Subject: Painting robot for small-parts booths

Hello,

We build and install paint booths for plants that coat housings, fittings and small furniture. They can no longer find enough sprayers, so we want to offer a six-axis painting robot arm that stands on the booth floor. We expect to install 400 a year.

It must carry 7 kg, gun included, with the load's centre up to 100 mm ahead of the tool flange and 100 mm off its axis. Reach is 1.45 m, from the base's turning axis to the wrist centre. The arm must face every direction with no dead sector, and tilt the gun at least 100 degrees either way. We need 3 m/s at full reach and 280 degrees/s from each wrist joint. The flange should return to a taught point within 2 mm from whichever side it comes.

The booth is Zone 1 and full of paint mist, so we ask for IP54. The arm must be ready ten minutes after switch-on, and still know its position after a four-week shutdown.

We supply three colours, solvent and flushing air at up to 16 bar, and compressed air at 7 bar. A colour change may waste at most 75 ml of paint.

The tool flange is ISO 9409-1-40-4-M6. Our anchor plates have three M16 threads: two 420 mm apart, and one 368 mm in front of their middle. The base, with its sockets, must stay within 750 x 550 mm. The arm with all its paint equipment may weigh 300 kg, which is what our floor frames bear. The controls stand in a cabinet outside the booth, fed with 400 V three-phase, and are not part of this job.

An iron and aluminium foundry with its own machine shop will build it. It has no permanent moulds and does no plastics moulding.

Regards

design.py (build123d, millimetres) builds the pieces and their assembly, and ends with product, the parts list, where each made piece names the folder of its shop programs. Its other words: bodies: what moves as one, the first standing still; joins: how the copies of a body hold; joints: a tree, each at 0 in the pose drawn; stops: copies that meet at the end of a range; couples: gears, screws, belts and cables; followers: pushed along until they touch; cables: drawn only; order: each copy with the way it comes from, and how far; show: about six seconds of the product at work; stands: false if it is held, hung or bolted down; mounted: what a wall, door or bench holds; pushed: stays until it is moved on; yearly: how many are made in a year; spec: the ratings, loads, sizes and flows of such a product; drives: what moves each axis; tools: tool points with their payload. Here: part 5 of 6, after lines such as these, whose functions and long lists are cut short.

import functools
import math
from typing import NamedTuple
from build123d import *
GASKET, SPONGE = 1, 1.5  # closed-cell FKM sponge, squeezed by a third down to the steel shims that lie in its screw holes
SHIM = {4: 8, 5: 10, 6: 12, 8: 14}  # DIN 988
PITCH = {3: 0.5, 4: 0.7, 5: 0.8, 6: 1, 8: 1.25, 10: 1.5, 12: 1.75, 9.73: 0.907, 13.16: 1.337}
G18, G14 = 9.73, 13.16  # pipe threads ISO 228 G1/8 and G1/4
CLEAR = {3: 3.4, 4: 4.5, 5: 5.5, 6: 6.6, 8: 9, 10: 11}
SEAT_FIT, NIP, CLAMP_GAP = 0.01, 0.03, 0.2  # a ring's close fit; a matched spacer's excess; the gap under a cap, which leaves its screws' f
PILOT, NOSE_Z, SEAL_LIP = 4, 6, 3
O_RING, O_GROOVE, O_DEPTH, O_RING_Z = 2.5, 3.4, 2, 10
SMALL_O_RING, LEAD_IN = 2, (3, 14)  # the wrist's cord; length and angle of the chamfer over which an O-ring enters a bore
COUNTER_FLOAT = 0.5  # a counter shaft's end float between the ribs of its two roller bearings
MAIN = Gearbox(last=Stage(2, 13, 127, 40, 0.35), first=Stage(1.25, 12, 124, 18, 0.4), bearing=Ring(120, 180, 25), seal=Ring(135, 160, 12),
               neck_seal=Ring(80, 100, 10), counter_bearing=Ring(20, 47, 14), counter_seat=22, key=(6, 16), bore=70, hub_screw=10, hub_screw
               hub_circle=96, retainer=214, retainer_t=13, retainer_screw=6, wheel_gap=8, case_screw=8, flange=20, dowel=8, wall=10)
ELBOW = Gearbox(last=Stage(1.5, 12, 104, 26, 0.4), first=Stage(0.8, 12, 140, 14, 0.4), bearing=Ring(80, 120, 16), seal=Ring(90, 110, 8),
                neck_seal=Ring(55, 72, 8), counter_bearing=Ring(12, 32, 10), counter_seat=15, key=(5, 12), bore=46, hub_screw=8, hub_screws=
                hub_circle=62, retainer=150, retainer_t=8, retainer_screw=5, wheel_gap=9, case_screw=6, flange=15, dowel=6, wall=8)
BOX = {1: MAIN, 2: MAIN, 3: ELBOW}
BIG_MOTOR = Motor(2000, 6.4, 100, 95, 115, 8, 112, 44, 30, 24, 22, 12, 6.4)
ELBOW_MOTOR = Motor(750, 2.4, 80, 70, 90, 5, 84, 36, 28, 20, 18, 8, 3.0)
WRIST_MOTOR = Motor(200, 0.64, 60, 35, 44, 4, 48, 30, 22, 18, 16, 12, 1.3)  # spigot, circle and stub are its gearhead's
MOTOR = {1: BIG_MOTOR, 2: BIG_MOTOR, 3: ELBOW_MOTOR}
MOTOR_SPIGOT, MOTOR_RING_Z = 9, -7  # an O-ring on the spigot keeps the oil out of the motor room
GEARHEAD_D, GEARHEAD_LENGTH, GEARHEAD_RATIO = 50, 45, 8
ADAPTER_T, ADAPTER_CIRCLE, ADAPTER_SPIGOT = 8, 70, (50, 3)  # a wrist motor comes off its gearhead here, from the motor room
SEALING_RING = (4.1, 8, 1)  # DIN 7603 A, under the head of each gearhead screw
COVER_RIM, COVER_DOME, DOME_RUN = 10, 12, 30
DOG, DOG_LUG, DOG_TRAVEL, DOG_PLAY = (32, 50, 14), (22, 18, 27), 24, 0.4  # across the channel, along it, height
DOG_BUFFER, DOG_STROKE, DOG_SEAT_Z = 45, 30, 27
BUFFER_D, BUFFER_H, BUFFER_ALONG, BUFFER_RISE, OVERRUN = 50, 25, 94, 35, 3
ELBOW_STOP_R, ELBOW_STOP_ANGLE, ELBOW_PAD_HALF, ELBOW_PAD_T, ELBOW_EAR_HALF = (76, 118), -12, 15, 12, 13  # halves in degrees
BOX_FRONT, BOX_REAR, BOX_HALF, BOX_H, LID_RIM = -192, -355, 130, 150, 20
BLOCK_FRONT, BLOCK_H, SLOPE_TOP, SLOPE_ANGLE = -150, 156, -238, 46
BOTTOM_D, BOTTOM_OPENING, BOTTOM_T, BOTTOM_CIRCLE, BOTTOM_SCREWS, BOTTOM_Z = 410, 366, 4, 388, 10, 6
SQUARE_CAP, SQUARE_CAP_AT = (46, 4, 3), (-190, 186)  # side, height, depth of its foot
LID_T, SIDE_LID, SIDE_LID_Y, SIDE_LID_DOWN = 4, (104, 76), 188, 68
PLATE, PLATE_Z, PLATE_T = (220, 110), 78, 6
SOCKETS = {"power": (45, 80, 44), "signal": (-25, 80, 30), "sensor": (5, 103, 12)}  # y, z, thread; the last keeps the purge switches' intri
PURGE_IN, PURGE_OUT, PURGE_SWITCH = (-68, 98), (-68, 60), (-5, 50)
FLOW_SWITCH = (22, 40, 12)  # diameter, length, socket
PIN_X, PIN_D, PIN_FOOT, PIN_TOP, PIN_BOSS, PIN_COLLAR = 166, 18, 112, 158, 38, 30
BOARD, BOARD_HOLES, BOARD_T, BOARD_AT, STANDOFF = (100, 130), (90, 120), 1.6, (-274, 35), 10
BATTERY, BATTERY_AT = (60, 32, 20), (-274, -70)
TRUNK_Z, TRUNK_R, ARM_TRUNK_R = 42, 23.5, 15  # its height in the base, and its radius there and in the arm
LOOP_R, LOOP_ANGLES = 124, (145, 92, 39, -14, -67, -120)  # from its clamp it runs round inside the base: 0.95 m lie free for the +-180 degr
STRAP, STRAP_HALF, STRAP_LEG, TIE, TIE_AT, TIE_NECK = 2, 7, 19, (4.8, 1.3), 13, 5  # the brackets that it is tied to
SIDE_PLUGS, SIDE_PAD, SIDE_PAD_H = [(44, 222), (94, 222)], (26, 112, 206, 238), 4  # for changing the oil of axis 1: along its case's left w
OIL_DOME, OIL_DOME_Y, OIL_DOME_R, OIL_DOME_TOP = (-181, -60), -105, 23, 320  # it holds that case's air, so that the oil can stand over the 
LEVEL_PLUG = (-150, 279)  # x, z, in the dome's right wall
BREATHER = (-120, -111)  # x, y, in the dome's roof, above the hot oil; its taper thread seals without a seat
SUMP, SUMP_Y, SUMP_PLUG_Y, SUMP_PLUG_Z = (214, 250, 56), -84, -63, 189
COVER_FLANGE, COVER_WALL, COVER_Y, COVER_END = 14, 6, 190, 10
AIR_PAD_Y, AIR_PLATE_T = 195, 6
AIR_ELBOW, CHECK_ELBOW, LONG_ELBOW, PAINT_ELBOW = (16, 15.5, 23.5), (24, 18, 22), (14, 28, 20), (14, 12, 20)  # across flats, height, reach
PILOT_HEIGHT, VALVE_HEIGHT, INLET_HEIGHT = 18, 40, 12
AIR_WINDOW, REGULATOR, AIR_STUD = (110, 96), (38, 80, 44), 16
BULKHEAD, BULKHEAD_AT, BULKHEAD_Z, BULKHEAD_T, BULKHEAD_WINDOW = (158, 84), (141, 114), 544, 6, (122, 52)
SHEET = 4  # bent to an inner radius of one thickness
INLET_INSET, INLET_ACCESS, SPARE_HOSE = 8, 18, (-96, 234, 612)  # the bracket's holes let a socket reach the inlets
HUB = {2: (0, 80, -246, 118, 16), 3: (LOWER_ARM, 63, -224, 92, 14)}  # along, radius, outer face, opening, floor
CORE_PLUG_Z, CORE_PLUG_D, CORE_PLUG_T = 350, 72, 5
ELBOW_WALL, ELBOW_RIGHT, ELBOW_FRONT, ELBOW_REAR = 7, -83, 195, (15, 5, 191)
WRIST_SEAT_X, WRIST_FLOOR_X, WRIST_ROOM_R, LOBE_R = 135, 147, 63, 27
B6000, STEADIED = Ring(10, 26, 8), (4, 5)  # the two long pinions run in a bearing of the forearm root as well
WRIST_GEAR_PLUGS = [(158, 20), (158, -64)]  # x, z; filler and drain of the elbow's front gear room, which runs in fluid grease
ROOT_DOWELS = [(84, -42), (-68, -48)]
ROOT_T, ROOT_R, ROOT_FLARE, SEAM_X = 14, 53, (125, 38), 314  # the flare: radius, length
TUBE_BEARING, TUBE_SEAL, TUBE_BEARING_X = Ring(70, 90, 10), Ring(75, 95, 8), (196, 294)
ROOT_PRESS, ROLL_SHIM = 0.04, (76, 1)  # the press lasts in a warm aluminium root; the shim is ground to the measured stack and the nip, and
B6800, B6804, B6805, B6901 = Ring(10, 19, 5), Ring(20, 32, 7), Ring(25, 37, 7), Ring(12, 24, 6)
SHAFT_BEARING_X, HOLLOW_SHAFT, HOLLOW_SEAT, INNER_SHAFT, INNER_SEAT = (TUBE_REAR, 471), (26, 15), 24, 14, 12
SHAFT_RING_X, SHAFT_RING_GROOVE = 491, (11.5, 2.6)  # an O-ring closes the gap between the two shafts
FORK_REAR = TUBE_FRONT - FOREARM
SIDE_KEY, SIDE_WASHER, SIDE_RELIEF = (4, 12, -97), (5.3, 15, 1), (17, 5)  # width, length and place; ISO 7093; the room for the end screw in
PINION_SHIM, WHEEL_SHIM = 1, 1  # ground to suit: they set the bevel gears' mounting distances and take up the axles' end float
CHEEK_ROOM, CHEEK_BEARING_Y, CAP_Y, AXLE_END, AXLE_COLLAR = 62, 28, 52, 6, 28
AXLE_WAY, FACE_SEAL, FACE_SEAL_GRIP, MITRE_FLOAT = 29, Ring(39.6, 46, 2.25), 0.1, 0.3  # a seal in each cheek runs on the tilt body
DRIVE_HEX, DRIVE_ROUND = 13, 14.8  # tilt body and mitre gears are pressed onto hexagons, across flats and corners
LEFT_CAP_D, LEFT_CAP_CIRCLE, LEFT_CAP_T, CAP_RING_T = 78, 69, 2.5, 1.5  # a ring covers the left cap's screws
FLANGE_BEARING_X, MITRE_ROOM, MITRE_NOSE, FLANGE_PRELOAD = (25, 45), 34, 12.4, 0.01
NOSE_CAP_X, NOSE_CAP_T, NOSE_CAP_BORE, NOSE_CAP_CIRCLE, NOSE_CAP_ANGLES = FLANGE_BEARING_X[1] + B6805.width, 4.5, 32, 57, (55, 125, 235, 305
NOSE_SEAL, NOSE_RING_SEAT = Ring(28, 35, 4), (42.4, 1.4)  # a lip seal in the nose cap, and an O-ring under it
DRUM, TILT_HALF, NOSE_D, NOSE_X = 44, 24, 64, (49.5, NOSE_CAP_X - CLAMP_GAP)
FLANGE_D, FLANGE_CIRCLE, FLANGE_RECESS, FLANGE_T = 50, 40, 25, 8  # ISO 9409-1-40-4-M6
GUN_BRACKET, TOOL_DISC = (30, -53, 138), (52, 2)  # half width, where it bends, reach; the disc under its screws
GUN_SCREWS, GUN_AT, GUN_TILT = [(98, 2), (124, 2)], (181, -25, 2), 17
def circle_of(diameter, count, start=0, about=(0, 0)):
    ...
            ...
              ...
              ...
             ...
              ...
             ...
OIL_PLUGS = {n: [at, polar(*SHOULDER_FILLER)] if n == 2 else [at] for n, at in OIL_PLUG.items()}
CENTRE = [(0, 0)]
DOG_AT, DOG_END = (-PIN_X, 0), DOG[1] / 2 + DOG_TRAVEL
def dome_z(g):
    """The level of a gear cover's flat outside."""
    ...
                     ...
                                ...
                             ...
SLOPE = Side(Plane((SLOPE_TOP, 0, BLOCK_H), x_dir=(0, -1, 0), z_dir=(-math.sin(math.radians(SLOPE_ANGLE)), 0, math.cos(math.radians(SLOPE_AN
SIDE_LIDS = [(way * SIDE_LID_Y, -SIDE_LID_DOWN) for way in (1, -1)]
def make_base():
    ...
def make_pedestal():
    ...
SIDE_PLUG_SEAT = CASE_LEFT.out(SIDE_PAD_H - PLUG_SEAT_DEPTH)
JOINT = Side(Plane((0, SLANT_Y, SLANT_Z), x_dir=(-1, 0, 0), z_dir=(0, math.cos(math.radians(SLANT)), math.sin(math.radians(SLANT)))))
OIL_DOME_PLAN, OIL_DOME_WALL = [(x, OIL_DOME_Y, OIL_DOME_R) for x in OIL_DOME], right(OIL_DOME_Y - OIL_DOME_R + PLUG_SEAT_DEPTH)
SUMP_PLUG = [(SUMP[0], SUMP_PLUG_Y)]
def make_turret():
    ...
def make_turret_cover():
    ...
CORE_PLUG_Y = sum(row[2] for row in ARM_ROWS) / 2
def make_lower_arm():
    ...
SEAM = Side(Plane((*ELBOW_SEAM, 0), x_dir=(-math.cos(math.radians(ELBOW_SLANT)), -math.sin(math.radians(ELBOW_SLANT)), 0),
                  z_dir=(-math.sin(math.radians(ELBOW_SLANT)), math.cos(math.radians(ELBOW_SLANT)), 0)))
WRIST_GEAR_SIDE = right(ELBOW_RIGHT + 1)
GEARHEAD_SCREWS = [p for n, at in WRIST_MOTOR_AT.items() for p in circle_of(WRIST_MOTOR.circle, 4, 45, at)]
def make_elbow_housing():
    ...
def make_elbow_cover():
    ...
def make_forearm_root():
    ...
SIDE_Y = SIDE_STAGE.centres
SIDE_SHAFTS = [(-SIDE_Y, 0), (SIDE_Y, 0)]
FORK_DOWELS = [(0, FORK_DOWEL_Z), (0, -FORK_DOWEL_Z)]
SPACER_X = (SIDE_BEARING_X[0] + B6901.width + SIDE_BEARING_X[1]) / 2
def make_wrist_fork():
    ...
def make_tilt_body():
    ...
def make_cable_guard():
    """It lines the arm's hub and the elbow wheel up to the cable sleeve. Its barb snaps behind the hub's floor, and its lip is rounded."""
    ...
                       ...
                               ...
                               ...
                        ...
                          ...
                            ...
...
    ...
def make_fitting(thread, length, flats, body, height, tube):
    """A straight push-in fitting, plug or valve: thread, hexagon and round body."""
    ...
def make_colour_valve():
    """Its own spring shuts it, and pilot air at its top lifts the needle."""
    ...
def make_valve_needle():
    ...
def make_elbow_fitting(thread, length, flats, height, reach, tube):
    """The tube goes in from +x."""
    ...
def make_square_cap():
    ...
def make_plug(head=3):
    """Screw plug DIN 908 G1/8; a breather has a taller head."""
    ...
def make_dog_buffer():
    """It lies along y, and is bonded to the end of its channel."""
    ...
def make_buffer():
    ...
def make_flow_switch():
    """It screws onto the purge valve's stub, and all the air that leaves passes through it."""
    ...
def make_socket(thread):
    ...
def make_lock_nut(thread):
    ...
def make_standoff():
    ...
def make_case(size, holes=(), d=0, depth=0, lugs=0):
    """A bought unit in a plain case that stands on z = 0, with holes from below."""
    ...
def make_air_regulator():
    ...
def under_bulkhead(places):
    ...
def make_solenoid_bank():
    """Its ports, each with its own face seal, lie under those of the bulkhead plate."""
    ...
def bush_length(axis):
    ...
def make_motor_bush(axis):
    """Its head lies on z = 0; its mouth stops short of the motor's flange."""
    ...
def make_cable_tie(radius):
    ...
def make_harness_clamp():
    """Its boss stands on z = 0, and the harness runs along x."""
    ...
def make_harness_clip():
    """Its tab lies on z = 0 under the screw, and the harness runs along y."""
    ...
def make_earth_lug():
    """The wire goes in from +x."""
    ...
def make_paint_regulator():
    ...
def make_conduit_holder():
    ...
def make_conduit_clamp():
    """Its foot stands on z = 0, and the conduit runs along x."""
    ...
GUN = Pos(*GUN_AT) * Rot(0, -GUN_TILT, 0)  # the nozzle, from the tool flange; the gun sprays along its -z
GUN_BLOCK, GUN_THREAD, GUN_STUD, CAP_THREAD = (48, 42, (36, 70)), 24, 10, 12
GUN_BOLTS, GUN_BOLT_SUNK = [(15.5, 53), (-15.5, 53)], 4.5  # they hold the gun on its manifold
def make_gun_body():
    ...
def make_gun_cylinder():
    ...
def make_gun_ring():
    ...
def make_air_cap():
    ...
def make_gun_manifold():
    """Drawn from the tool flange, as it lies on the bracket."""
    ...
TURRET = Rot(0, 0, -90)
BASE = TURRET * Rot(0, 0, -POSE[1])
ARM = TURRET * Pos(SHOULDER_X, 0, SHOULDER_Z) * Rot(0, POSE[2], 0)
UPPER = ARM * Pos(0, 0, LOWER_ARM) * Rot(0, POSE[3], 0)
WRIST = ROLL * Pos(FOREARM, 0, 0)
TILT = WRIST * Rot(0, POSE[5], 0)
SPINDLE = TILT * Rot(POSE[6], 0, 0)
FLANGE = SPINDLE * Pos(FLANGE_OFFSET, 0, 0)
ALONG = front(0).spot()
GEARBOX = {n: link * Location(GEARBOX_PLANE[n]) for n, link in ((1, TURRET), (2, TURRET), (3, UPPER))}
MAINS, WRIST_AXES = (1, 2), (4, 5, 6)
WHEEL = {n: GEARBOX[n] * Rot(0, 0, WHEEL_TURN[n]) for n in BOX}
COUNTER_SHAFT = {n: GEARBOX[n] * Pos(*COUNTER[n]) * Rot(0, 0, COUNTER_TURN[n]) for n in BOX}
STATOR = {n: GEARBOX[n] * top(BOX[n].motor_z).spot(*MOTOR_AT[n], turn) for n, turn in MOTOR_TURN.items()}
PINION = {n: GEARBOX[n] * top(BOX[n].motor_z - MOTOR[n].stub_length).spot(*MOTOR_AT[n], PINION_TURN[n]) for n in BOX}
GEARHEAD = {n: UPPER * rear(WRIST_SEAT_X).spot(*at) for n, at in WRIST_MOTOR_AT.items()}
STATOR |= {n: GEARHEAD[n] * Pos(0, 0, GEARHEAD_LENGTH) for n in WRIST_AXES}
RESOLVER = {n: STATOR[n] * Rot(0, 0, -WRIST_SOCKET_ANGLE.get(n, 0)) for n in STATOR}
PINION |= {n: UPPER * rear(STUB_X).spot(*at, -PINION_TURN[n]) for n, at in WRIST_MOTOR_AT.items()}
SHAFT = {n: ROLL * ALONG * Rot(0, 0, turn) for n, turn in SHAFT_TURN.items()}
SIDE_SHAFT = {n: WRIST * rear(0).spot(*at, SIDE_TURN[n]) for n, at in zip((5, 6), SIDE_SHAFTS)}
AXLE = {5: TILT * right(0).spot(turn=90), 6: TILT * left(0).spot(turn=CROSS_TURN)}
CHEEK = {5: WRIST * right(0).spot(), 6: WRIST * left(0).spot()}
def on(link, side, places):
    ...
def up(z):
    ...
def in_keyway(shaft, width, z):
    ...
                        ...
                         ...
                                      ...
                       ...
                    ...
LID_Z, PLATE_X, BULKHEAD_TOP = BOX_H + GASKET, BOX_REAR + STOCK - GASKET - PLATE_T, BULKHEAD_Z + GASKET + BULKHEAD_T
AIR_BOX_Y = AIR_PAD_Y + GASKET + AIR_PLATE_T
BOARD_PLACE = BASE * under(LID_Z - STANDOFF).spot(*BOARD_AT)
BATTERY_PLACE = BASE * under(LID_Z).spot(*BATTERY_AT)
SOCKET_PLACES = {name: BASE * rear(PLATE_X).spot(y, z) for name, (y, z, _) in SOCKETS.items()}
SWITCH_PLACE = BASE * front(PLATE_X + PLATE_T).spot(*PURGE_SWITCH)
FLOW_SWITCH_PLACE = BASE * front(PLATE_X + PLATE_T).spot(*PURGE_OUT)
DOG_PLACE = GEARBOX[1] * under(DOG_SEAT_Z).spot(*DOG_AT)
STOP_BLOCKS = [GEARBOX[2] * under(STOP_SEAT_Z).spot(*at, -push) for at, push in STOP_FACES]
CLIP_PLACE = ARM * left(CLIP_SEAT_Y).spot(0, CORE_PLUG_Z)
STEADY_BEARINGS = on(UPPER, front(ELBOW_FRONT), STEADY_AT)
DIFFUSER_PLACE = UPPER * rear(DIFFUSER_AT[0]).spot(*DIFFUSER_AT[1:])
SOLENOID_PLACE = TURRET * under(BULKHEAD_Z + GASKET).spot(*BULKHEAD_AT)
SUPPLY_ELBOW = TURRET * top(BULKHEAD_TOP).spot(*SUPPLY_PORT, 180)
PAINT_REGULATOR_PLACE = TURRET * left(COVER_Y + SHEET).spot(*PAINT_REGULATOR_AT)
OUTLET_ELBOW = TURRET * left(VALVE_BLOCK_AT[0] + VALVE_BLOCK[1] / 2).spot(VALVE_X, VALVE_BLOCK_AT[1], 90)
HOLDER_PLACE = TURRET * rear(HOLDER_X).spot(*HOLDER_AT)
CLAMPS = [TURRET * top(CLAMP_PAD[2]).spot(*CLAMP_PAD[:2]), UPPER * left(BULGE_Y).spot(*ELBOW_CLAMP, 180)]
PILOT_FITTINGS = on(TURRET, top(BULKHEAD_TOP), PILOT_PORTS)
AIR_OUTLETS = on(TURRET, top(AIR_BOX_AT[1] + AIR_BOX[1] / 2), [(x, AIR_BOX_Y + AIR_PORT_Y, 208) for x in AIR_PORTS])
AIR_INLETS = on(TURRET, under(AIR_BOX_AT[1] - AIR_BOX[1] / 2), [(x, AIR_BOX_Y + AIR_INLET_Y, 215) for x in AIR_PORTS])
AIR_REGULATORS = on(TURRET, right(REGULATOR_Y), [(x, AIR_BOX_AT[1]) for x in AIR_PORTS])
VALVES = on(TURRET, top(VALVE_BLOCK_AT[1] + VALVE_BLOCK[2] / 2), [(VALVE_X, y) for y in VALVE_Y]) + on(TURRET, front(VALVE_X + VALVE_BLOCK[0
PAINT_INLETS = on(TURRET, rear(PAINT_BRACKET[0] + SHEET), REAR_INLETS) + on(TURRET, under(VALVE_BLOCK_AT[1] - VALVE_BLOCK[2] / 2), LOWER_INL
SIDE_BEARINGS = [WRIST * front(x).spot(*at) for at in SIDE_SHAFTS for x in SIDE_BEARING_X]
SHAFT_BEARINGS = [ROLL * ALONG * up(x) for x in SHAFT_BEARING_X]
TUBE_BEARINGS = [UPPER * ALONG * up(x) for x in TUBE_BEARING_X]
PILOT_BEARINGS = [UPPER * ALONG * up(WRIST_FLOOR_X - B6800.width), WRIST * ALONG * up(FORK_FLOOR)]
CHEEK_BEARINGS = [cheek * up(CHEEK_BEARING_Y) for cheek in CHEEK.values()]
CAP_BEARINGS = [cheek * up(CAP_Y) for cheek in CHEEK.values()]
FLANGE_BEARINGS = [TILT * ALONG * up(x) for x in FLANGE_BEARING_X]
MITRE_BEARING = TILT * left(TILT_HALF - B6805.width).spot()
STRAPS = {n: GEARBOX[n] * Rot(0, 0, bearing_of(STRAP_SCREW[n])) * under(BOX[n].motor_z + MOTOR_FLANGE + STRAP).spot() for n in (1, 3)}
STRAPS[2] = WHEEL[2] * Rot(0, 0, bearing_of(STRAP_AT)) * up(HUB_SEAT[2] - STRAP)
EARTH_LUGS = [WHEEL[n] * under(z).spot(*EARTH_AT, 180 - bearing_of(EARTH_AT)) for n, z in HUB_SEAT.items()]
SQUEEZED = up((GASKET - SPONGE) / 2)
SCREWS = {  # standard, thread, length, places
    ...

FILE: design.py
    "Gun body screw": ("ISO4762", 4, 45, on(FLANGE * GUN, front(GUN_BLOCK[1] / 2 - GUN_BOLT_SUNK), GUN_BOLTS)),
    "Gun screw": ("ISO4762", 5, 12, on(FLANGE, right(GUN_BRACKET[1]), GUN_SCREWS)),
}

def screws(name):
    kind, size, length, places = SCREWS[name]
    return [place * make_screw(size, length, kind) for place in places]


COVER_THICKNESS = {"Bottom": BOTTOM_T, "Lid": LID_T, "Connector": PLATE_T, "Side lid": SHEET, "Turret cover": 9, "Air plate": AIR_PLATE_T, "Bulkhead": BULKHEAD_T, "Elbow cover": 7}


def shims(name):
    _, size, _, places = SCREWS[f"{name} screw"]
    return [place * up(-COVER_THICKNESS[name] - GASKET) * make_washer(size + 0.1, SHIM[size], GASKET) for place in places]


if __name__ == "__main__":
    assembly = Compound(children=[
        BASE * make_base(),  # Base-1
        BASE * make_pedestal(),  # Pedestal-1
        BASE * Pos(PIN_X, 0, PIN_FOOT) * make_stop_pin(),  # Stop pin-1
        BASE * under(BOTTOM_Z).spot() * SQUEEZED * make_bottom_gasket(),  # Bottom gasket-1
        BASE * under(BOTTOM_Z - GASKET).spot() * make_bottom_plate(),  # Bottom plate-1
        BASE * top(BOTTOM_Z - GASKET).spot(*TRUNK_CLAMP, LOOP_ANGLES[0] - 90) * make_harness_clamp(),  # Harness clamp-1
        *[place * make_earth_lug() for place in EARTH_LUGS],  # Earth lug
        BASE * up(BOX_H) * SQUEEZED * make_lid_gasket(),  # Lid gasket-1
        BASE * up(LID_Z) * make_box_lid(),  # Box lid-1
        *[place * make_standoff() for place in on(BASE, under(LID_Z), BOARD_POSTS)],  # Standoff
        BOARD_PLACE * make_measurement_board(),  # Measurement board-1
        BATTERY_PLACE * make_case(BATTERY, ((BATTERY[0] / 2 + 6, 0), (-BATTERY[0] / 2 - 6, 0)), CLEAR[3], 2, 2),  # Battery-1
        BASE * front(PLATE_X + PLATE_T).spot() * SQUEEZED * make_connector_gasket(),  # Connector gasket-1
        BASE * front(PLATE_X).spot() * make_connector_plate(),  # Connector plate-1
        SOCKET_PLACES["power"] * make_socket(SOCKETS["power"][2]),  # Power socket-1
        SOCKET_PLACES["power"] * up(-PLATE_T - 5) * make_lock_nut(SOCKETS["power"][2]),  # Power socket nut-1
        SOCKET_PLACES["signal"] * make_socket(SOCKETS["signal"][2]),  # Signal socket-1
        SOCKET_PLACES["signal"] * up(-PLATE_T - 5) * make_lock_nut(SOCKETS["signal"][2]),  # Signal socket nut-1
        SOCKET_PLACES["sensor"] * make_socket(SOCKETS["sensor"][2]),  # Sensor socket-1
        SOCKET_PLACES["sensor"] * up(-PLATE_T - 5) * make_lock_nut(SOCKETS["sensor"][2]),  # Sensor socket nut-1
        BASE * rear(PLATE_X).spot(*PURGE_IN) * make_fitting(G14, 16, 17, 15, 20, 8),  # Purge inlet-1
        BASE * rear(PLATE_X).spot(*PURGE_OUT) * make_fitting(G14, 16, 19, 18, 26, 8),  # Purge valve-1
        FLOW_SWITCH_PLACE * make_flow_switch(),  # Flow switch-1
        SWITCH_PLACE * make_fitting(G18, 6, 14, 13, 30, 0),  # Pressure switch-1
        *[place * SQUEEZED * make_side_gasket() for place in on(BASE, SLOPE, SIDE_LIDS)],  # Side gasket
        *[place * make_side_lid() for place in on(BASE, SLOPE.out(GASKET), SIDE_LIDS)],  # Side lid

        TURRET * make_turret(),  # Turret-1
        GEARBOX[1] * make_gear_pan(),  # Gear pan-1
        GEARBOX[2] * make_shoulder_gear_cover(),  # Shoulder gear cover-1
        DOG_PLACE * make_stop_dog(),  # Stop dog-1
        *[DOG_PLACE * Pos(0, way * (DOG_END + DOG_BUFFER / 2), 0) * make_dog_buffer() for way in (-1, 1)],  # Dog buffer
        GEARBOX[1] * under(DOG_SEAT_Z).spot() * make_dog_plate(),  # Dog plate-1
        *[place * make_stop_block() for place in STOP_BLOCKS],  # Stop block
        *[place * rear(0).spot(0, BUFFER_RISE) * make_buffer() for place in STOP_BLOCKS],  # Buffer
        *[WHEEL[n] * make_main_wheel() for n in MAINS],  # Main wheel
        *[WHEEL[n] * make_main_seal_track() for n in MAINS],  # Main seal track
        *[WHEEL[n] * up(O_RING_Z + O_GROOVE / 2) * make_o_ring(MAIN.bearing.bore) for n in MAINS],  # Main O-ring
        *[WHEEL[n] * make_main_cable_sleeve() for n in MAINS],  # Main cable sleeve
        *[GEARBOX[n] * up(MAIN.bearing_z) * make_roller_ring(MAIN.bearing, False) for n in MAINS],  # Main bearing inner ring
        *[GEARBOX[n] * up(MAIN.bearing_z) * make_roller_ring(MAIN.bearing, True) for n in MAINS],  # Main bearing outer ring
        *[GEARBOX[n] * make_main_retainer() for n in MAINS],  # Main retainer
        *[GEARBOX[n] * up(NOSE_Z + SEAL_LIP) * make_seal(MAIN.seal) for n in MAINS],  # Main output seal
        *[GEARBOX[n] * under(MAIN.floor_z + MAIN.neck_seal.width).spot() * make_seal(MAIN.neck_seal) for n in MAINS],  # Main neck seal
        *[COUNTER_SHAFT[n] * make_main_counter_shaft() for n in MAINS],  # Main counter shaft
        *[COUNTER_SHAFT[n] * make_main_counter_wheel() for n in MAINS],  # Main counter wheel
        *[counter_key(n) * make_key(*MAIN.key) for n in MAINS],  # Main counter key
        *[place * make_inner_ring(MAIN.counter_bearing) for place in counter_bearings(*MAINS, short=COUNTER_FLOAT)],  # Main counter inner ring
        *[place * make_outer_ring(MAIN.counter_bearing) for place in counter_bearings(*MAINS)],  # Main counter outer ring
        *[PINION[n] * make_main_pinion() for n in MAINS],  # Main pinion
        *[STATOR[n] * make_motor_stator(BIG_MOTOR) for n in MAINS],  # Main stator
        *[STATOR[n] * up(MOTOR_RING_Z + O_GROOVE / 2) * make_o_ring(BIG_MOTOR.spigot) for n in MAINS],  # Main motor O-ring
        *[STATOR[n] * make_motor_rotor(BIG_MOTOR) for n in MAINS],  # Main rotor
        *[STATOR[n] * make_motor_brake(BIG_MOTOR) for n in MAINS],  # Main brake
        *[STATOR[n] * make_motor_resolver(BIG_MOTOR) for n in MAINS],  # Main resolver
        *[place * make_dowel(8, 20) for place in case_dowels(*MAINS)],  # Main case dowel
        *[place * make_dowel(8, 20) for place in hub_dowels(*MAINS)],  # Main hub dowel
        *[GEARBOX[n] * under(g.joint_z - COVER_RIM - 1).spot(*at) * make_plug() for n, g in BOX.items() for at in OIL_PLUGS[n]],  # Oil plug
        TURRET * top(OIL_DOME_TOP).spot(*BREATHER) * make_plug(6),  # Filler plug-1
        TURRET * OIL_DOME_WALL.spot(*LEVEL_PLUG) * make_plug(),  # Level plug-1
        *[place * make_plug() for place in on(TURRET, SIDE_PLUG_SEAT, SIDE_PLUGS) + on(TURRET, under(SUMP_PLUG_Z), SUMP_PLUG)],  # Drain plug
        BASE * top(BLOCK_H - 1).spot(*SQUARE_CAP_AT) * make_square_cap(),  # Square cap-1
        *[place * make_motor_bush(1) for place in motor_bushes(*MAINS)],  # Main motor bush
        STRAPS[1] * make_turret_harness_bracket(),  # Turret harness bracket-1
        STRAPS[1] * make_cable_tie(TRUNK_R),  # Long cable tie-1
        TURRET * JOINT.spot() * SQUEEZED * make_turret_gasket(),  # Turret gasket-1
        TURRET * make_turret_cover(),  # Turret cover-1

        TURRET * right(AIR_PAD_Y + GASKET).spot() * SQUEEZED * make_air_gasket(),  # Air gasket-1
        TURRET * right(AIR_BOX_Y).spot() * make_air_plate(),  # Air plate-1
        TURRET * Pos(0, AIR_BOX_Y, 0) * make_air_box(),  # Air box-1
        *[place * make_air_regulator() for place in AIR_REGULATORS],  # Air regulator
        *[place * make_elbow_fitting(G14, AIR_STUD, *CHECK_ELBOW, 6) for place in AIR_OUTLETS[:2]],  # Air outlet
        AIR_OUTLETS[2] * make_elbow_fitting(G14, AIR_STUD, *CHECK_ELBOW, 6),  # Dome outlet-1
        *[place * make_elbow_fitting(G14, AIR_STUD, *AIR_ELBOW, 8) for place in AIR_INLETS],  # Air inlet
        TURRET * up(BULKHEAD_Z) * SQUEEZED * make_bulkhead_gasket(),  # Bulkhead gasket-1
        TURRET * up(BULKHEAD_Z + GASKET) * make_bulkhead_plate(),  # Bulkhead plate-1
        SOLENOID_PLACE * make_solenoid_bank(),  # Solenoid bank-1
        *[place * make_fitting(5, 4, 9, 8.5, PILOT_HEIGHT, 4) for place in PILOT_FITTINGS],  # Pilot fitting
        SUPPLY_ELBOW * make_elbow_fitting(G18, 5.5, *LONG_ELBOW, 8),  # Supply elbow-1
        TURRET * left(COVER_Y).spot() * make_paint_bracket(),  # Paint bracket-1
        TURRET * make_valve_block(),  # Valve block-1
        *[place * make_colour_valve() for place in VALVES],  # Colour valve
        *[place * make_valve_needle() for place in VALVES],  # Valve needle
        *[place * make_fitting(5, 5, 10, 9.5, INLET_HEIGHT, 6) for place in PAINT_INLETS],  # Paint inlet
        TURRET * Pos(*SPARE_HOSE) * make_round((6, -8), (9, -8, 0.5), (9, 0), (12, 0, 0.5), (12, 10, 1), (0, 10), (0, 4), (6, 4)),  # Tube cap-1
        OUTLET_ELBOW * make_elbow_fitting(G18, 5.5, *PAINT_ELBOW, 8),  # Outlet elbow-1
        PAINT_REGULATOR_PLACE * make_paint_regulator(),  # Paint regulator-1
        TURRET * left(COVER_Y).spot() * make_conduit_bracket(),  # Conduit bracket-1
        HOLDER_PLACE * make_conduit_holder(),  # Conduit holder-1
        *[place * make_conduit_clamp() for place in CLAMPS],  # Conduit clamp

        ARM * make_lower_arm(),  # Lower arm-1
        ARM * right(HUB[2][2]).spot(0, HUB[2][0]) * make_shoulder_cap(),  # Shoulder cap-1
        ARM * right(HUB[3][2]).spot(0, HUB[3][0]) * make_elbow_cap(),  # Elbow cap-1
        ARM * left(CORE_PLUG_Y - CORE_PLUG_T).spot(0, CORE_PLUG_Z) * make_core_plug(),  # Core plug-1
        STRAPS[2] * make_arm_harness_bracket(),  # Arm harness bracket-1
        CLIP_PLACE * make_harness_clip(),  # Harness clip-1
        WHEEL[3] * make_cable_guard(),  # Cable guard-1
        *[STRAPS[n] * make_cable_tie(ARM_TRUNK_R) for n in (2, 3)],  # Cable tie

        UPPER * make_elbow_housing(),  # Elbow housing-1
        GEARBOX[3] * make_elbow_gear_cover(),  # Elbow gear cover-1
        GEARBOX[3] * up(dome_z(ELBOW) - ELBOW_PAD_T) * make_elbow_buffer(),  # Elbow buffer-1
        *[place * make_plug() for place in on(UPPER, WRIST_GEAR_SIDE, WRIST_GEAR_PLUGS)],  # Wrist gear plug
        WHEEL[3] * make_elbow_wheel(),  # Elbow wheel-1
        WHEEL[3] * make_elbow_seal_track(),  # Elbow seal track-1
        WHEEL[3] * up(O_RING_Z + O_GROOVE / 2) * make_o_ring(ELBOW.bearing.bore),  # Elbow O-ring-1
        WHEEL[3] * make_elbow_cable_sleeve(),  # Elbow cable sleeve-1
        GEARBOX[3] * up(ELBOW.bearing_z) * make_roller_ring(ELBOW.bearing, False),  # Elbow bearing inner ring-1
        GEARBOX[3] * up(ELBOW.bearing_z) * make_roller_ring(ELBOW.bearing, True),  # Elbow bearing outer ring-1
        GEARBOX[3] * make_elbow_retainer(),  # Elbow retainer-1
        GEARBOX[3] * up(NOSE_Z + SEAL_LIP) * make_seal(ELBOW.seal),  # Elbow output seal-1
        GEARBOX[3] * under(ELBOW.floor_z + ELBOW.neck_seal.width).spot() * make_seal(ELBOW.neck_seal),  # Elbow neck seal-1
        COUNTER_SHAFT[3] * make_elbow_counter_shaft(),  # Elbow counter shaft-1
        COUNTER_SHAFT[3] * make_elbow_counter_wheel(),  # Elbow counter wheel-1
        counter_key(3) * make_key(*ELBOW.key),  # Elbow counter key-1
        *[place * make_inner_ring(ELBOW.counter_bearing) for place in counter_bearings(3, short=COUNTER_FLOAT)],  # Elbow counter inner ring
        *[place * make_outer_ring(ELBOW.counter_bearing) for place in counter_bearings(3)],  # Elbow counter outer ring
        PINION[3] * make_elbow_pinion(),  # Elbow pinion-1
        STATOR[3] * make_motor_stator(ELBOW_MOTOR),  # Elbow stator-1
        STATOR[3] * up(MOTOR_RING_Z + O_GROOVE / 2) * make_o_ring(ELBOW_MOTOR.spigot),  # Elbow motor O-ring-1
        STATOR[3] * make_motor_rotor(ELBOW_MOTOR),  # Elbow rotor-1
        STATOR[3] * make_motor_brake(ELBOW_MOTOR),  # Elbow brake-1
        STATOR[3] * make_motor_resolver(ELBOW_MOTOR),  # Elbow resolver-1
        *[place * make_motor_bush(3) for place in motor_bushes(3)],  # Elbow motor bush
        STRAPS[3] * make_elbow_harness_bracket(),  # Elbow harness bracket-1
        *[place * make_dowel(6, 16) for place in case_dowels(3)],  # Elbow case dowel
        *[place * make_dowel(6, 16) for place in hub_dowels(3)],  # Elbow hub dowel
        DIFFUSER_PLACE * make_round((8, -12), (13, -12, 0.5), (13, 4), (15, 4), (11, 26, 1), (0, 26), (0, 4), (8, 4)),  # Purge diffuser-1
        UPPER * SEAM.spot() * SQUEEZED * make_elbow_gasket(),  # Elbow gasket-1
        UPPER * make_elbow_cover(),  # Elbow cover-1
        *[GEARHEAD[n] * make_gearhead() for n in WRIST_AXES],  # Wrist gearhead
        *[GEARHEAD[n] * make_gearhead_output() for n in WRIST_AXES],  # Wrist gearhead output
        *[GEARHEAD[n] * up(MOTOR_RING_Z + O_GROOVE / 2) * make_o_ring(WRIST_MOTOR.spigot) for n in WRIST_AXES],  # Gearhead O-ring
        *[place * make_washer(*SEALING_RING) for place in on(UPPER, front(WRIST_FLOOR_X), GEARHEAD_SCREWS)],  # Sealing ring
        *[STATOR[n] * make_motor_stator(WRIST_MOTOR) for n in WRIST_AXES],  # Wrist stator
        *[STATOR[n] * make_motor_rotor(WRIST_MOTOR) for n in WRIST_AXES],  # Wrist rotor
        *[STATOR[n] * make_motor_brake(WRIST_MOTOR) for n in WRIST_AXES],  # Wrist brake
        *[RESOLVER[n] * make_motor_resolver(WRIST_MOTOR) for n in WRIST_AXES],  # Wrist resolver
        PINION[4] * make_roll_pinion(),  # Roll pinion-1
        PINION[5] * make_tilt_pinion(),  # Tilt pinion-1
        PINION[6] * make_turn_pinion(),  # Turn pinion-1

        UPPER * ALONG * make_forearm_root(),  # Forearm root-1
        *[place * make_dowel(6, 16) for place in on(UPPER, front(ELBOW_FRONT - 10), ROOT_DOWELS)],  # Root dowel
        *[place * make_inner_ring(B6000) for place in STEADY_BEARINGS],  # Pinion inner ring
        *[place * make_outer_ring(B6000) for place in STEADY_BEARINGS],  # Pinion outer ring
        *[place * make_inner_ring(TUBE_BEARING) for place in TUBE_BEARINGS],  # Tube inner ring
        *[place * make_outer_ring(TUBE_BEARING) for place in TUBE_BEARINGS],  # Tube outer ring
        UPPER * rear(SEAM_X - 1).spot() * make_seal(TUBE_SEAL),  # Tube seal-1
        SHAFT[4] * make_forearm_tube(),  # Forearm tube-1
        SHAFT[4] * make_roll_wheel(),  # Roll wheel-1
        SHAFT[4] * up(TUBE_BEARING_X[0] - ROLL_SHIM[1]) * make_washer(TUBE_BEARING.bore + 0.1, ROLL_SHIM[0], ROLL_SHIM[1] + NIP),  # Roll shim-1
        SHAFT[5] * make_hollow_shaft(),  # Hollow shaft-1
        SHAFT[5] * make_tilt_wheel(),  # Tilt wheel-1
        SHAFT[5] * make_tilt_centre_gear(),  # Tilt centre gear-1

        *[SHAFT[5] * in_keyway(HOLLOW_SEAT, 5, x) * make_key(5, SHAFT_KEY) for x in KEY_X[5]],  # Hollow shaft key
        *[SHAFT[5] * up(x) * make_circlip() for x in CIRCLIP_X],  # Circlip
        *[place * make_inner_ring(B6805) for place in SHAFT_BEARINGS],  # Shaft inner ring
        *[place * make_outer_ring(B6805) for place in SHAFT_BEARINGS],  # Shaft outer ring
        SHAFT[6] * make_inner_shaft(),  # Inner shaft-1
        SHAFT[6] * up(SHAFT_RING_X + SHAFT_RING_GROOVE[1] / 2) * make_cord_ring(SHAFT_RING_GROOVE[0], SMALL_O_RING),  # Shaft O-ring-1
        SHAFT[6] * make_turn_wheel(),  # Turn wheel-1
        SHAFT[6] * make_turn_centre_gear(),  # Turn centre gear-1
        *[SHAFT[6] * in_keyway(INNER_SEAT, 4, x) * make_key(4, SHAFT_KEY) for x in KEY_X[6]],  # Inner shaft key
        *[place * make_inner_ring(B6800) for place in PILOT_BEARINGS],  # Pilot inner ring
        *[place * make_outer_ring(B6800) for place in PILOT_BEARINGS],  # Pilot outer ring

        WRIST * make_wrist_fork(),  # Wrist fork-1
        *[place * make_dowel(6, 16) for place in on(WRIST, front(FORK_REAR - 9), FORK_DOWELS)],  # Fork dowel
        *[place * make_bevel_pinion() for place in SIDE_SHAFT.values()],  # Bevel pinion
        *[place * up(-SIDE_GEAR_X) * Rot(180 * (n == 6), 0, 0) * make_side_gear() for n, place in SIDE_SHAFT.items()],  # Side gear
        *[place * in_keyway(B6901.bore, SIDE_KEY[0], -SIDE_KEY[2]) * make_key(*SIDE_KEY[:2]) for place in SIDE_SHAFT.values()],  # Side key
        *[place * up(SIDE_END) * make_washer(*SIDE_WASHER) for place in SIDE_SHAFT.values()],  # Side washer
        *[place * up(SIDE_SHOULDER) * make_washer(B6901.bore + 0.1, 15, PINION_SHIM) for place in SIDE_SHAFT.values()],  # Pinion shim
        *[place * up(-SPACER_X) * make_side_sleeve() for place in SIDE_SHAFT.values()],  # Side sleeve
        *[place * make_side_spacer() for place in on(WRIST, front(SPACER_X), SIDE_SHAFTS)],  # Side spacer
        *[place * make_inner_ring(B6901) for place in SIDE_BEARINGS],  # Side inner ring
        *[place * make_outer_ring(B6901) for place in SIDE_BEARINGS],  # Side outer ring
        *[place * make_wrist_axle() for place in AXLE.values()],  # Wrist axle
        *[place * up(SIDE_Y) * make_bevel_wheel() for place in AXLE.values()],  # Bevel wheel
        *[place * in_keyway(B6804.bore, BEVEL_KEY[0], BEVEL_KEY[2]) * make_key(*BEVEL_KEY[:2]) for place in AXLE.values()],  # Bevel key
        *[place * make_inner_ring(B6804) for place in CHEEK_BEARINGS],  # Cheek inner ring
        *[place * make_outer_ring(B6804) for place in CHEEK_BEARINGS],  # Cheek outer ring
        *[place * make_inner_ring(B6805) for place in CAP_BEARINGS],  # Cap inner ring
        *[place * make_outer_ring(B6805) for place in CAP_BEARINGS],  # Cap outer ring
        *[place * up(B6804.width) * make_washer(B6804.bore + 0.1, 23.5, WHEEL_SHIM) for place in CHEEK_BEARINGS],  # Hub shim
        *[place * up(-WHEEL_SHIM) * make_washer(B6805.bore + 0.1, AXLE_COLLAR, WHEEL_SHIM) for place in CAP_BEARINGS],  # Cap shim
        *[cheek * up(TILT_HALF) * make_face_seal() for cheek in CHEEK.values()],  # Face seal
        CHEEK[5] * make_right_wrist_cap(),  # Right wrist cap-1
        CHEEK[6] * make_left_wrist_cap(),  # Left wrist cap-1
        CHEEK[6] * up(CAP_Y + 1 + LEFT_CAP_T) * make_cap_ring(),  # Cap ring-1
        TILT * make_tilt_body(),  # Tilt body-1
        *[place * make_mitre_gear() for place in (AXLE[6], SPINDLE * ALONG)],  # Mitre gear
        MITRE_BEARING * make_inner_ring(B6805),  # Mitre inner ring-1
        MITRE_BEARING * make_outer_ring(B6805),  # Mitre outer ring-1
        SPINDLE * ALONG * make_tool_flange(),  # Tool flange-1
        *[place * make_inner_ring(B6805) for place in FLANGE_BEARINGS],  # Flange inner ring
        *[place * make_outer_ring(B6805) for place in FLANGE_BEARINGS],  # Flange outer ring
        TILT * ALONG * up(FLANGE_BEARING_X[0] + B6805.width) * make_outer_spacer(),  # Outer spacer-1
        TILT * ALONG * up(FLANGE_BEARING_X[0] + B6805.width) * make_inner_spacer(),  # Inner spacer-1
        TILT * ALONG * up(NOSE_CAP_X) * make_nose_cap(),  # Nose cap-1
        TILT * rear(NOSE_CAP_X + NOSE_CAP_T).spot() * make_slim_seal(NOSE_SEAL),  # Nose seal-1
        TILT * ALONG * up(NOSE_CAP_X - (NOSE_RING_SEAT[1] + CLAMP_GAP) / 2) * make_cord_ring(B6805.outside, SMALL_O_RING),  # Nose O-ring-1
        SPINDLE * ALONG * up(TILT_HALF) * make_washer(DRIVE_ROUND + 0.2, 28, FLANGE_BEARING_X[0] - TILT_HALF),  # Mitre shim-1
        SPINDLE * rear(MITRE_NOSE).spot() * make_washer(6.4, 18, 1.6),  # Mitre washer-1

        FLANGE * front(-FLANGE_T).spot(*FLANGE_PIN[0]) * make_washer(3.6, 6, 12),  # Tool pin-1
        FLANGE * ALONG * make_gun_bracket(),  # Gun bracket-1
        FLANGE * ALONG * up(SHEET) * make_tool_disc(),  # Tool disc-1
        FLANGE * make_gun_manifold(),  # Gun manifold-1
        FLANGE * GUN * make_gun_body(),  # Gun body-1
        FLANGE * GUN * make_gun_cylinder(),  # Gun cylinder-1
        FLANGE * GUN * make_gun_ring(),  # Gun ring-1
        FLANGE * GUN * make_air_cap(),  # Air cap-1

        *shims("Bottom"),  # Bottom shim
        *shims("Lid"),  # Lid shim
        *shims("Connector"),  # Connector shim
        *shims("Side lid"),  # Side lid shim
        *shims("Turret cover"),  # Turret cover shim
        *shims("Air plate"),  # Air plate shim
        *shims("Bulkhead"),  # Bulkhead shim
        *shims("Elbow cover"),  # Elbow cover shim
        *screws("Pedestal screw"),  # Pedestal screw
        *screws("Bottom screw"),  # Bottom screw
        *screws("Harness clamp screw"),  # Harness clamp screw
        *screws("Harness bracket screw"),  # Harness bracket screw
        *screws("Earth lug screw"),  # Earth lug screw
        *screws("Harness clip screw"),  # Harness clip screw
        *screws("Lid screw"),  # Lid screw
        *screws("Board screw"),  # Board screw
        *screws("Battery screw"),  # Battery screw
        *screws("Connector screw"),  # Connector screw
        *screws("Side lid screw"),  # Side lid screw
        *screws("Earth screw"),  # Earth screw
        *screws("Blanking screw"),  # Blanking screw
        *screws("Main hub screw"),  # Main hub screw
        *screws("Main case screw"),  # Main case screw
        *screws("Main motor screw"),  # Main motor screw
        *screws("Main retainer screw"),  # Main retainer screw
        *screws("Dog plate screw"),  # Dog plate screw
        *screws("Stop block screw"),  # Stop block screw
        *screws("Turret cover screw"),  # Turret cover screw
        *screws("Air plate screw"),  # Air plate screw
        *screws("Air box screw"),  # Air box screw
        *screws("Air regulator screw"),  # Air regulator screw
        *screws("Bulkhead screw"),  # Bulkhead screw
        *screws("Solenoid screw"),  # Solenoid screw
        *screws("Bracket screw"),  # Bracket screw
        *screws("Paint regulator screw"),  # Paint regulator screw
        *screws("Valve block screw"),  # Valve block screw
        *screws("Holder screw"),  # Holder screw
        *screws("Clamp screw"),  # Clamp screw
        *screws("Elbow hub screw"),  # Elbow hub screw
        *screws("Elbow case screw"),  # Elbow case screw
        *screws("Elbow motor screw"),  # Elbow motor screw
        *screws("Elbow retainer screw"),  # Elbow retainer screw
        *screws("Elbow cover screw"),  # Elbow cover screw
        *screws("Gearhead screw"),  # Gearhead screw
        *screws("Wrist motor screw"),  # Wrist motor screw
        *screws("Root screw"),  # Root screw
        *screws("Roll wheel screw"),  # Roll wheel screw
        *screws("Fork screw"),  # Fork screw
        *screws("Side shaft lock"),  # Side shaft lock
        *screws("Side gear screw"),  # Side gear screw
        *screws("Wrist cap screw"),  # Wrist cap screw
        *screws("Left cap screw"),  # Left cap screw
        *screws("Nose screw"),  # Nose screw
        *screws("Fork grease plug"),  # Fork grease plug
        *screws("Grease plug"),  # Grease plug
        *screws("Mitre screw"),  # Mitre screw
        *screws("Tool screw"),  # Tool screw
        *screws("Gun body screw"),  # Gun body screw
        *screws("Gun screw"),  # Gun screw
    ])


# ======== The product ========

IRON, CAST_ALU, GEAR_STEEL, STAINLESS, PAINT = "ductile iron", "aluminium A356", "case-hardening steel 16MnCr5", "stainless steel 304", "white paint"
MADE = {
    (IRON, PAINT): ["Base", "Pedestal", "Turret", "Gear pan", "Shoulder gear cover", "Lower arm", "Elbow gear cover", "Forearm tube", "Tilt body"],
    (CAST_ALU, PAINT): ["Turret cover", "Elbow housing", "Elbow cover", "Forearm root", "Wrist fork"],
    ("aluminium 6061-T6", PAINT): ["Shoulder cap", "Elbow cap", "Core plug", "Left wrist cap", "Right wrist cap", "Cap ring"],
    ("aluminium 6061-T6", "aluminium"): ["Air box", "Air plate", "Bulkhead plate"],
    ("mild steel S235", PAINT): ["Bottom plate", "Box lid", "Connector plate", "Side lid"],
    ("mild steel S235", "black paint"): ["Conduit bracket"],
    ("mild steel S235", "dark grey paint"): ["Tool disc"],
    ("galvanised steel DX51D", "zinc steel"): [f"{name} harness bracket" for name in ("Turret", "Arm", "Elbow")],
    (STAINLESS, "stainless steel"): ["Paint bracket", "Gun bracket", "Valve block"],
    ("alloy steel 42CrMo4", PAINT): ["Stop pin"],
    ("steel C45", PAINT): ["Stop dog", "Dog plate", "Stop block", "Nose cap"],
    ("steel C45", "steel"): ["Main retainer", "Elbow retainer", "Side spacer", "Side sleeve", "Outer spacer", "Inner spacer"],
    ("alloy steel 42CrMo4", "steel"): ["Hollow shaft", "Inner shaft", "Wrist axle", "Tool flange"],
    (GEAR_STEEL, "steel"): [*(f"{box} {name}" for box in ("Main", "Elbow") for name in ("wheel", "counter shaft", "counter wheel", "pinion", "seal track")),
                            "Roll wheel", "Tilt wheel", "Turn wheel", "Roll pinion", "Tilt pinion", "Turn pinion", "Tilt centre gear", "Turn centre gear", "Side gear"],
    ("acetal (POM)", "white plastic"): ["Main cable sleeve", "Elbow cable sleeve", "Cable guard"],
    ("rubber", "yellow plastic"): ["Elbow buffer"],
    ("foam", "black rubber"): [f"{name} gasket" for name in ("Bottom", "Lid", "Connector", "Side", "Turret", "Air", "Bulkhead", "Elbow")],
    ("FR4", "green plastic"): ["Measurement board"],
}


def point(frame, *place):
    return [round(v, 3) for v in (frame * Pos(*place)).position]


def way(frame, *direction):
    return [round(v, 5) for v in ((frame * Pos(*direction)).position - frame.position).normalized()]


def thread(male, d, start, end, pitch=0):
    return {"male": male, "d": d, "pitch": pitch or PITCH[d], "from": list(start), "to": list(end)}


def stud(d, length, pitch=0):
    return [thread(True, d, (0, 0, 0), (0, 0, -length), pitch)]


def tapped_from_below(d, depth, places):
    return [thread(False, d, (*p, 0), (*p, depth)) for p in places]


def gun_thread(male, z0, z1, d=GUN_THREAD):
    return thread(male, d, (0, 0, z0), (0, 0, z1), 1)


def unit(name, material, finish, grams, threads=(), **more):
    return {"bought": name, "material": material, "finish": finish, "grams": round(grams, 1), **({"threads": threads} if threads else {}), **more}


def rings(name, bought, grams=None):
    sides = (f"{name} inner ring", f"{name} outer ring")
    return {side: unit(bought, "steel", "steel", g) for side, g in zip(sides, grams)} if grams else {side: {"bought": bought} for side in sides}


def motor(name, m, bought):
    shares = {"stator": 0.55, "rotor": 0.22, "brake": 0.17, "resolver": 0.06}
    return {f"{name} {part}": unit(bought, "steel", "steel" if part == "rotor" else "black paint", 1000 * m.kg * share) for part, share in shares.items()}


def lip_seal(s):
    return unit(f"rotary shaft seal {s.bore} x {s.outside} x {s.width}, type A, fkm", "rubber", "black rubber", 0.002 * (s.outside ** 2 - s.bore ** 2) * s.width / 2)


def parallel_key(width, length):
    return unit(f"round-ended key DIN 6885 form A, {width} x {width} x {length}, C45+C", "steel", "steel", 0.0073 * width * width * length)


def shim(size):
    return unit(f"shim ring {size} x {SHIM[size]} x {GASKET}, steel, DIN 988", "steel", "steel", 0.006 * (SHIM[size] ** 2 - size ** 2))


def ground_shim(inside, outside, thickness):
    return unit(f"ground shim ring {inside} x {outside} x {thickness}, picked in steps of 0.01", "steel", "steel", 0.006 * (outside ** 2 - inside ** 2) * thickness)


def servo(m):
    return f"AC servo motor {m.watts} W, {m.torque} N m, 3000 rpm (5000 at most), 24 V brake, resolver, oil-tight flange"


GEAR_MOTOR = f"{servo(WRIST_MOTOR)}, with detachable planetary gearbox {GEARHEAD_RATIO}:1, sealed at its output"
COLOUR_VALVE = "air-piloted colour valve G1/8, spring to shut, PTFE tip, 16 bar"
SPRAY_GUN = "automatic air spray gun for a manifold, 1.2 mm nozzle, 7 bar"
PAINTED_OVER = [f"{name} screw" for name in ("Lid", "Connector", "Side lid", "Main case", "Elbow case", "Turret cover", "Wrist cap")]
HIGH_TENSILE = [f"{box} {name} screw" for box in ("Main", "Elbow") for name in ("hub", "retainer")] + ["Stop block screw"]
BOUGHT = {
    **{name: {"bought": f"{kind} M{size}x{length}", "finish": PAINT if name in PAINTED_OVER else "blackened steel" if name in HIGH_TENSILE else "stainless steel"}
       for name, (kind, size, length, _) in SCREWS.items()},
    "Side shaft lock": unit("cone-point set screw ISO 4027 M4 x 6", "steel", "stainless steel", 0.4, stud(4, 4.5)),
    **{f"{name} shim": shim(SCREWS[f"{name} screw"][1]) for name in COVER_THICKNESS},
    **{f"{name} motor bush": unit(f"blind threaded bush M{MOTOR[n].screw}, knurled, with head", "steel", "zinc steel", MOTOR[n].screw ** 2 / 5,
                                  [thread(False, MOTOR[n].screw, (0, 0, bush_length(n)), (0, 0, -2))]) for name, n in (("Main", 1), ("Elbow", 3))},
    **{name: {"bought": "ISO2338 8x20"} for name in ("Main case dowel", "Main hub dowel")},
    **{name: {"bought": "ISO2338 6x16"} for name in ("Elbow case dowel", "Elbow hub dowel", "Root dowel", "Fork dowel")},
    "Tool pin": unit("spring-type straight pin ISO 8752, 6 x 12", "spring steel", "blackened steel", 1.7),
    **motor("Main", BIG_MOTOR, servo(BIG_MOTOR)), **motor("Elbow", ELBOW_MOTOR, servo(ELBOW_MOTOR)), **motor("Wrist", WRIST_MOTOR, GEAR_MOTOR),
    "Wrist gearhead": unit(GEAR_MOTOR, "steel", "steel", 360, tapped_from_below(WRIST_MOTOR.screw, 10, circle_of(WRIST_MOTOR.circle, 4, 45))
                           + [thread(False, WRIST_MOTOR.screw, (*p, GEARHEAD_LENGTH), (*p, GEARHEAD_LENGTH - ADAPTER_T)) for p in circle_of(ADAPTER_CIRCLE, 4, 45)]),
    "Wrist gearhead output": unit(GEAR_MOTOR, "steel", "steel", 220),
    **rings("Main bearing", "crossed roller bearing 120 x 180 x 25, split outer ring, 100 kN", (1250, 1370)),
    **rings("Elbow bearing", "crossed roller bearing 80 x 120 x 16, split outer ring, 42.1 kN", (402, 298)),
    **rings("Tube", "angular contact ball bearing 71814, 70 x 90 x 10, 25 degrees, 14 kN", (55, 85)),
    **rings("Flange", "angular contact ball bearing 71805, 25 x 37 x 7, 25 degrees, ground flush, 4.4 kN", (9, 12)),
    # Both rings of a counter bearing are pressed, so it has the wider clearance.
    **rings("Main counter", "cylindrical roller bearing NJ 204 C3, 20 x 47 x 14, 22 kN", (32, 80)),
    **rings("Elbow counter", "cylindrical roller bearing NJ 201 C3, 12 x 32 x 10, 5 kN", (11, 29)),
    # The radial ball bearings are sealed on both sides (2RS).
    **{side: entry for name, number in (("Shaft", 6805), ("Pilot", 6800), ("Side", 6901), ("Cheek", 6804), ("Cap", 6805), ("Mitre", 6805), ("Pinion", 6000))
       for side, entry in rings(name, f"BEARING {number}").items()},
    **{f"{name} {part}": entry for name, g in (("Main", MAIN), ("Elbow", ELBOW)) for part, entry in (
        ("output seal", lip_seal(g.seal)), ("neck seal", lip_seal(g.neck_seal)), ("counter key", parallel_key(*g.key)), ("O-ring", {"bought": f"ORING {g.bearing.bore - 2 * O_DEPTH}x{O_RING}"}))},
    **{f"{name} motor O-ring": {"bought": f"ORING {m.spigot - 2 * O_DEPTH}x{O_RING}"} for name, m in (("Main", BIG_MOTOR), ("Elbow", ELBOW_MOTOR))},
    "Gearhead O-ring": {"bought": f"ORING {WRIST_MOTOR.spigot - 2 * O_DEPTH}x{O_RING}"},
    "Shaft O-ring": {"bought": f"ORING {SHAFT_RING_GROOVE[0]}x{SMALL_O_RING}"}, "Nose O-ring": {"bought": f"ORING {B6805.outside}x{SMALL_O_RING}"},
    "Sealing ring": unit("sealing ring DIN 7603 A 4 x 8 x 1, copper", "copper", "copper", 0.3),
    "Tube seal": lip_seal(TUBE_SEAL),
    "Nose seal": unit("sealing ring {} x {} x {}, one lip, fkm".format(*NOSE_SEAL), "rubber", "black rubber", 3),
    "Face seal": unit("spring-energised face seal {} x {} x {}, PTFE".format(*FACE_SEAL), "PTFE", "black plastic", 1.6, flexible=True),
    "Hollow shaft key": parallel_key(5, SHAFT_KEY), "Inner shaft key": parallel_key(4, SHAFT_KEY), "Bevel key": parallel_key(*BEVEL_KEY[:2]), "Side key": parallel_key(*SIDE_KEY[:2]),
    "Circlip": unit("shaft circlip DIN 471 25 x 1.2, groove 23.9 x 1.3", "spring steel", "blackened steel", 1.9, flexible=True),
    "Side washer": unit("large washer ISO 7093 M5, 5.3 x 15 x 1", "steel", "zinc steel", 1.2),
    "Bevel pinion": unit("bevel pinion shaft, module 1.25, 15 teeth, with key seat and M5 centre, case-hardened and lapped", "steel", "steel", 95,
                         [thread(False, 5, *((0, 0, z) for z in SIDE_THREAD))]),
    "Bevel wheel": unit("bevel wheel, module 1.25, 45 teeth, case-hardened and lapped", "steel", "steel", 95),
    "Mitre gear": unit("mitre gear, module 1.5, 20 teeth, hexagon bore 13, case-hardened and lapped", "steel", "steel", 35),
    "Mitre shim": unit("ground shim ring 15 x 28 x 1", "steel", "steel", 3.4),
    "Pinion shim": ground_shim(B6901.bore, 15, PINION_SHIM), "Hub shim": ground_shim(B6804.bore, 23.5, WHEEL_SHIM), "Cap shim": ground_shim(B6805.bore, AXLE_COLLAR, WHEEL_SHIM),
    "Roll shim": ground_shim(TUBE_BEARING.bore, *ROLL_SHIM),
    "Mitre washer": unit("large washer ISO 7093 M6, 6.4 x 18 x 1.6", "steel", "zinc steel", 2.8),
    **{name: unit("screw plug DIN908 G1/8 with bonded seal", "steel", "zinc steel", 7, stud(G18, 8)) for name in ("Oil plug", "Level plug", "Drain plug", "Wrist gear plug")},
    "Square cap": unit("square push-in blanking cap 46 x 46, polyethylene", "plastic", "black plastic", 11),
    "Filler plug": unit("filler plug R1/8, taper thread, with breather valve, opens at 0.2 bar", "steel", "zinc steel", 9, stud(G18, 8)),
    "Harness clamp": unit("two-piece pipe clamp 47 mm, lined, with M5 boss", "steel", "zinc steel", 45, tapped_from_below(5, 10, CENTRE)),
    "Harness clip": unit("cushioned loop clamp AS21919, size 19, for a bundle of 30 mm", "zinc steel", "zinc steel", 19),
    **{name: unit(f"cable tie {TIE[0]} x {length}, nylon, 220 N", "pa66", "black plastic", length / 140, flexible=True) for name, length in (("Long cable tie", 300), ("Cable tie", 200))},
    "Earth lug": unit("bare ring terminal 4 mm2, M5", "copper, tinned", "tin", 1.5),
    "Buffer": unit(f"polyurethane stop buffer {BUFFER_D} x {BUFFER_H}, 90 Shore A, M8 stud", "rubber", "black rubber", 85, stud(8, 10)),
    "Dog buffer": unit(f"cellular polyurethane buffer block {DOG[0]} x {DOG_BUFFER} x {DOG[2] - 1}, 650 kg/m3", "rubber", "yellow plastic", 12),
    "Standoff": unit("male-female hexagon standoff M3 x 10 + 4, 5.5 across flats, brass", "brass", "brass", 2, [*stud(3, LID_T), thread(False, 3, (0, 0, STANDOFF), (0, 0, STANDOFF - 7))]),
    "Battery": unit("lithium back-up battery pack 7.2 V 2.6 Ah, not rechargeable, potted, intrinsically safe (Ex ia), with limiting resistor and plug", "plastic", "black plastic", 55),
    "Power socket": unit("circular connector socket M44, 36 poles, 630 V 16 A", "aluminium", "nickel", 190, stud(SOCKETS["power"][2], 16, 1.5)),
    "Signal socket": unit("circular connector socket M30, 26 poles, 60 V 5 A", "aluminium", "nickel", 90, stud(SOCKETS["signal"][2], 16, 1.5)),
    "Sensor socket": unit("circular connector socket M12, 4 poles, 60 V 4 A, for intrinsically safe circuits", "aluminium", "nickel", 25, stud(SOCKETS["sensor"][2], 16, 1.5)),
    **{f"{name.capitalize()} socket nut": unit(f"lock nut M{d} x 1.5", "brass", "nickel", d * 0.6, [thread(False, d, (0, 0, 0), (0, 0, 5), 1.5)]) for name, (*_, d) in SOCKETS.items()},
    "Purge inlet": unit("push-in bulkhead union G1/4, 8 mm tube, 10 bar", "brass", "nickel", 32, stud(G14, 16)),
    "Purge valve": unit("purge relief valve G1/4, opens at 100 mbar, with flame arrester", "brass", "nickel", 54, stud(G14, 16)),
    "Flow switch": unit("in-line air flow switch G1/4, closes at 100 l/min, 24 V, intrinsically safe", "brass", "nickel", 90, tapped_from_below(G14, FLOW_SWITCH[2], CENTRE)),
    "Pressure switch": unit("differential pressure switch G1/8, 50 mbar, 24 V, intrinsically safe", "brass", "nickel", 35, stud(G18, 6)),
    "Air regulator": unit("proportional air regulator 24 V 4 W, 0 to 6 bar, relieving", "aluminium", "black paint", 380),
    "Air outlet": unit("push-in bulkhead elbow with non-return valve G1/4, 6 mm tube, 10 bar", "brass", "nickel", 66, stud(G14, AIR_STUD)),
    "Dome outlet": unit("push-in bulkhead elbow G1/4, 6 mm tube, open both ways, 10 bar", "brass", "nickel", 60, stud(G14, AIR_STUD)),
    "Air inlet": unit("push-in bulkhead elbow G1/4, 8 mm tube, swivelling, 10 bar", "brass", "nickel", 27, stud(G14, AIR_STUD)),
    "Supply elbow": unit("long push-in elbow G1/8, 8 mm tube, swivelling, 10 bar", "brass", "nickel", 26, stud(G18, 5.5)),
    "Outlet elbow": unit("paint hose elbow G1/8, 8 mm tube, 16 bar", "stainless steel", "stainless steel", 18, stud(G18, 5.5)),
    "Pilot fitting": unit("self-sealing push-in connector M5 for 4 mm tube, 10 bar", "brass", "nickel", 7.6, stud(5, 4)),
    "Paint inlet": unit("paint hose fitting M5, 6 mm tube, straight, 16 bar", "stainless steel", "stainless steel", 5, stud(5, 5)),
    "Purge diffuser": unit("sintered air diffuser with push-in socket, 8 mm tube", "brass", "brass", 16),
    "Tube cap": unit("compression end cap, 6 mm tube, 16 bar", "stainless steel", "stainless steel", 9),
    "Solenoid bank": unit("pilot solenoid valve bank, 14 outlets, 24 V 0.5 W each, 7 bar", "aluminium", "black plastic", 350, tapped_from_below(3, 8, under_bulkhead(SOLENOID_SCREWS))),
    "Colour valve": unit(COLOUR_VALVE, "stainless steel", "stainless steel", 66, stud(G18, 6)),
    "Valve needle": unit(COLOUR_VALVE, "stainless steel", "stainless steel", 9),
    "Paint regulator": unit("air-piloted paint pressure regulator, 16 bar", "stainless steel", "stainless steel", 1100, tapped_from_below(4, 10, ((0, 18), (0, -18)))),
